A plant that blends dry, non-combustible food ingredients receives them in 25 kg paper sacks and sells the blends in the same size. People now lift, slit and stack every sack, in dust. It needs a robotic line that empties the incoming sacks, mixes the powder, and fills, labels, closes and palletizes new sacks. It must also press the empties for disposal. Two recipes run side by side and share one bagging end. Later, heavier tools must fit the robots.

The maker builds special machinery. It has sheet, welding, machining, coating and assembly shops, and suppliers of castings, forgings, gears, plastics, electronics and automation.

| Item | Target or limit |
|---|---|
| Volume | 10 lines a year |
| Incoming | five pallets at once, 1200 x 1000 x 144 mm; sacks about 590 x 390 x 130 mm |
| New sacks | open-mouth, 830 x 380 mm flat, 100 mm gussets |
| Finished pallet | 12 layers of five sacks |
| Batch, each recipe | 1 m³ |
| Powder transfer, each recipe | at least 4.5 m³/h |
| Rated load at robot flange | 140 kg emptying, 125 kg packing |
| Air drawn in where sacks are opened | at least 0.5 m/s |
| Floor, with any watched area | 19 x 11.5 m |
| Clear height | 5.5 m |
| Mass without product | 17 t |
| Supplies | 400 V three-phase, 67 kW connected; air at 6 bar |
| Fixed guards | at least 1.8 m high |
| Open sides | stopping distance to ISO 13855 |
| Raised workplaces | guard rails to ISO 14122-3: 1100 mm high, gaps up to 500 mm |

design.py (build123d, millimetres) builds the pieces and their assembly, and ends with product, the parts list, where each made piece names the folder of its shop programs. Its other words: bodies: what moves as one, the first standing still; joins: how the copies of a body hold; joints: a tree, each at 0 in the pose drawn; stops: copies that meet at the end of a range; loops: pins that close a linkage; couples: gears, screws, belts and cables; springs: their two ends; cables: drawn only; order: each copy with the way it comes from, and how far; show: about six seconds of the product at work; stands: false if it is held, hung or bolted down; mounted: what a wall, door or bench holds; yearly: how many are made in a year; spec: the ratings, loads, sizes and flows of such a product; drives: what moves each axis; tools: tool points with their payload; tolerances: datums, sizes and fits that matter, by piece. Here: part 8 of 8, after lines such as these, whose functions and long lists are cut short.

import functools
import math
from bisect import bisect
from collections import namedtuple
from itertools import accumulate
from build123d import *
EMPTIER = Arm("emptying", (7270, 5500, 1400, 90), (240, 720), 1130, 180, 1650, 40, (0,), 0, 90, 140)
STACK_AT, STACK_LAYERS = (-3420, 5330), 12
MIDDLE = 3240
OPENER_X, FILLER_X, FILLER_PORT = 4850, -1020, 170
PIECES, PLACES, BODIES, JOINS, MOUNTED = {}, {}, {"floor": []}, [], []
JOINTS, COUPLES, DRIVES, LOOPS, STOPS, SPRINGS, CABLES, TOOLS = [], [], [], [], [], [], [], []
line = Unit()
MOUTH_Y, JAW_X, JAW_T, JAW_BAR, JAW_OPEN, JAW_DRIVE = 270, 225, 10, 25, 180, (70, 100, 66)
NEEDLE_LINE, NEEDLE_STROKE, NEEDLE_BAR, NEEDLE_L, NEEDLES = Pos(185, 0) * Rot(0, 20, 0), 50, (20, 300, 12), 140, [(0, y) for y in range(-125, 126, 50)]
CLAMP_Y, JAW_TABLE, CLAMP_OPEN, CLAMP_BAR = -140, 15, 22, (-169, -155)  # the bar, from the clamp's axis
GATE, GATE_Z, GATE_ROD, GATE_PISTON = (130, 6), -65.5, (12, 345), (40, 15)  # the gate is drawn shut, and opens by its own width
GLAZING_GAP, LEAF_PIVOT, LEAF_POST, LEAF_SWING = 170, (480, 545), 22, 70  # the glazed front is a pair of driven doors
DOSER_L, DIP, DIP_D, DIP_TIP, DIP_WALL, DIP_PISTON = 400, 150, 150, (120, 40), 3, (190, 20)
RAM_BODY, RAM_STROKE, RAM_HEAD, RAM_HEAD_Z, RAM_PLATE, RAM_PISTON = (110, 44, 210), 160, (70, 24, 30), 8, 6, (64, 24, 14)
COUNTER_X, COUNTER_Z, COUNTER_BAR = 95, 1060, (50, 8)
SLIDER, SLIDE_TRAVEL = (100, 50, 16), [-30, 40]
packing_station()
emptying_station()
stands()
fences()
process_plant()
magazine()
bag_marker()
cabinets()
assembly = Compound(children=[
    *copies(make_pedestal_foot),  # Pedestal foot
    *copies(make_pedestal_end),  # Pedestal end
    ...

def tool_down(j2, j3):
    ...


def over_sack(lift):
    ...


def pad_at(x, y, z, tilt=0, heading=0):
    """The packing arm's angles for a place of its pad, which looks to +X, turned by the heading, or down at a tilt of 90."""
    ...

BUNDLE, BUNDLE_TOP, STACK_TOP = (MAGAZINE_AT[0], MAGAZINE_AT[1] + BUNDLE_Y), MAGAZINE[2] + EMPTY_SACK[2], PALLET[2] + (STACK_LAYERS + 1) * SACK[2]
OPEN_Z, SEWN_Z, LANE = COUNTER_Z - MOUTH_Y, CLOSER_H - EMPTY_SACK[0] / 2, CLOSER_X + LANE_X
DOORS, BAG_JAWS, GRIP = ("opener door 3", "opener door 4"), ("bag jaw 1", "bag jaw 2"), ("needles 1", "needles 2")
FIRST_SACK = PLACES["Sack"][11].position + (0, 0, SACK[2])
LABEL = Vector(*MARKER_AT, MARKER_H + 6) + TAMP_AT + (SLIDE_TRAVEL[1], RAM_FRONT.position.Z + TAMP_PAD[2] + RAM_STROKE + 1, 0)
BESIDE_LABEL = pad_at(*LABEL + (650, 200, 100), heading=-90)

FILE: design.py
MOVES = [(0.4, {"rail": -400, "emptying J1": -40, "emptying J5": 40, "sack clamp": CLAMP_OPEN} | pad_at(LANE - 500, MIDDLE - 400, BUNDLE_TOP + 800, 90)),
         (0.6, {"rail": FIRST_SACK.Y - EMPTIER.place[1], "emptying J1": -90, "emptying J5": 90, "sack retainer": RAM_STROKE} | over_sack(300) | pad_at(*BUNDLE, BUNDLE_TOP + 800, 90)),
         (0.5, over_sack(1) | {"mouth jaw": JAW_OPEN, "marker traverse": SLIDE_TRAVEL[1]} | pad_at(*BUNDLE, BUNDLE_TOP + 1, 90)),
         (0.5, over_sack(400) | pad_at(*BUNDLE, BUNDLE_TOP + 900, 90)),
         (0.5, dict.fromkeys(GRIP, NEEDLE_STROKE) | {"sack clamp": 0, "sack retainer": 0} | pad_at(*LABEL + (800, 300, 900), 90, -90)),
         (0.7, tool_down(-29, -22) | BESIDE_LABEL),
         (0.5, pad_at(*LABEL, heading=-90)),
         (0.3, {"label pad": RAM_STROKE}),
         (0.3, {"label pad": 0}),
         (0.4, BESIDE_LABEL),
         (1.0, {"rail": -1225, "emptying J1": 0, "emptying J5": 45} | pad_at(LANE - 200, MIDDLE, OPEN_Z)),
         (0.7, {"rail": -1590, "emptying J1": 90, "emptying J5": 0} | pad_at(FILLER_X + COUNTER_X - 1, MIDDLE, OPEN_Z)),
         (0.6, dict.fromkeys(DOORS, LEAF_SWING) | pad_at(FILLER_X - COUNTER_X, MIDDLE, OPEN_Z)),
         (0.6, tool_down(34, -24) | {"spout": DIP, "outlet gate 1": GATE[0]}),
         (0.3, dict.fromkeys(BAG_JAWS, RAM_STROKE)),
         (0.5, tool_down(31, -19) | {"emptying J4": 26, "outlet gate 1": 0}),
         (0.3, dict.fromkeys(BAG_JAWS, 0)),
         (0.3, {"spout": 0}),
         (0.3, pad_at(FILLER_X - COUNTER_X - 220, MIDDLE, OPEN_Z + 30)),
         (0.5, tool_down(34, -24) | {"mouth jaw": 0}),
         (0.6, tool_down(-29, -22) | pad_at(LANE - 400, MIDDLE, SEWN_Z)),
         (0.6, dict.fromkeys(DOORS + GRIP, 0) | {"sack clamp": CLAMP_OPEN} | pad_at(LANE - 500, 2100, SEWN_Z)),
         (0.6, pad_at(LANE - 400, 850, SEWN_Z)),
         *((0.3, pad_at(LANE, y, SEWN_Z)) for y in range(850, 2751, 475)),
         (0.5, pad_at(LANE - 200, MIDDLE + 300, SEWN_Z)),
         (0.9, pad_at(LANE - 400, MIDDLE + 700, STACK_TOP + 300, 90)),
         (0.5, pad_at(*STACK_AT, STACK_TOP, 90))]
RUNNING = {entry["joint"]: entry["speed"] for entry in DRIVES if entry["joint"] in [joint["name"] for joint in JOINTS if "range" not in joint]}
SHOW = [{"move": move | {name: round(speed * clock) for name, speed in RUNNING.items()}, "seconds": seconds}
        for (seconds, move), clock in zip(MOVES, accumulate(seconds for seconds, _ in MOVES))]

# Cut edges of sheets and tubes are broken 0.3 by hand before welding and painting, and drawn square
# Supply: 3 x 400 V 160 A with earth comes through the cabinet's isolator; each feeder has its breaker there, and each cable an earth core.
# Leads and hoses end where they enter a frame or the floor; the floor ducts, the anchors and each frame's earth strap are left out
# 400 V: each robot controller (12 kVA, 20 A); inverters in the cabinet for the mixers (2 x 22 A), the screws and compactor (5 x 5 A) and the filters (2 x 8 A), the filler's extractor (2.5 A), the sewing head (1.5 A) and its belts (2 x 0.3 A).
# 560 V DC link in each controller: one amplifier an axis, 60 A peak for the large servos (J1 to J3, rail) and 20 A for the small ones (the wrists).
# Each servo has one hybrid cable from the base socket: three phases and earth, its brake (24 V 1.2 A, from the controller's brake relays) and its encoder (5 V, serial).
# The emptying arm's controller rides on the carriage and is fed through the drag chain in the trough; the packing arm's stands beside the cabinet.
# 6 V: the battery box holds the encoders' counts through the backup board, which also reports a flat battery.
# 24 V 20 A in the cabinet: light curtains, area scanners, stop stations, pallet sensors, load cells, valves, operator boxes and the marker, on the inputs and outputs of the safety controller.
# The stop buttons on controllers, operator boxes and fence posts, the light curtains and the area scanners lie in one two-channel loop that drops the drives' contactors, and the brakes close.
# Air, 6 bar: a hose and a 24 V lead run through each arm to its ejector, jaw, needles and clamp; the other valves' air tubes are drawn as one with their leads
# Pallets, sacks and twine pass the packing cell's two open sides, where the scanners stop it 2 m outside the arm's reach until it is reset by key.
# The emptying cell's scanner watches the floor from the stands to 2 m outside the sacks, 1.1 m beyond the light curtain: 1600 mm/s x 0.5 s + 1110 asks 1.9 m.
# Once it or the curtain has tripped, the cell stays stopped until it is reset by key from outside, beside the cabinet.
# The ends of the light curtain are closed by the building, and the vents go to its dust extraction
product = {
    "name": "Robotic sack emptying, mixing and bag palletizing line", "yearly": 10,
    "pieces": PIECES, "bodies": BODIES, "joins": JOINS, "joints": JOINTS, "couples": COUPLES, "loops": LOOPS, "stops": STOPS,
    "springs": SPRINGS, "drives": DRIVES, "tools": TOOLS, "cables": CABLES, "order": line.steps,
    "tolerances": {"together": [["Arm base", "Riser top"], ["Arm base", "Pedestal top"], ["Emptying elbow case", "Emptying motor plate"], ["Packing elbow case", "Packing motor plate"],
                                ["Emptying elbow case", "Emptying forearm"], ["Emptying forearm", "Emptying wrist case"],
                                ["Emptying turntable", "Shoulder cheek"]]},  # dowel holes are finish-reamed through both pieces
    "stands": False, "mounted": MOUNTED, "show": SHOW,
    "spec": {"grams": 14_600_000, "volts": 400, "watts": 67_000},  # mass estimated: two arms of 1.1 t, rail 1.5 t, plant, stands and fences 10.9 t
}
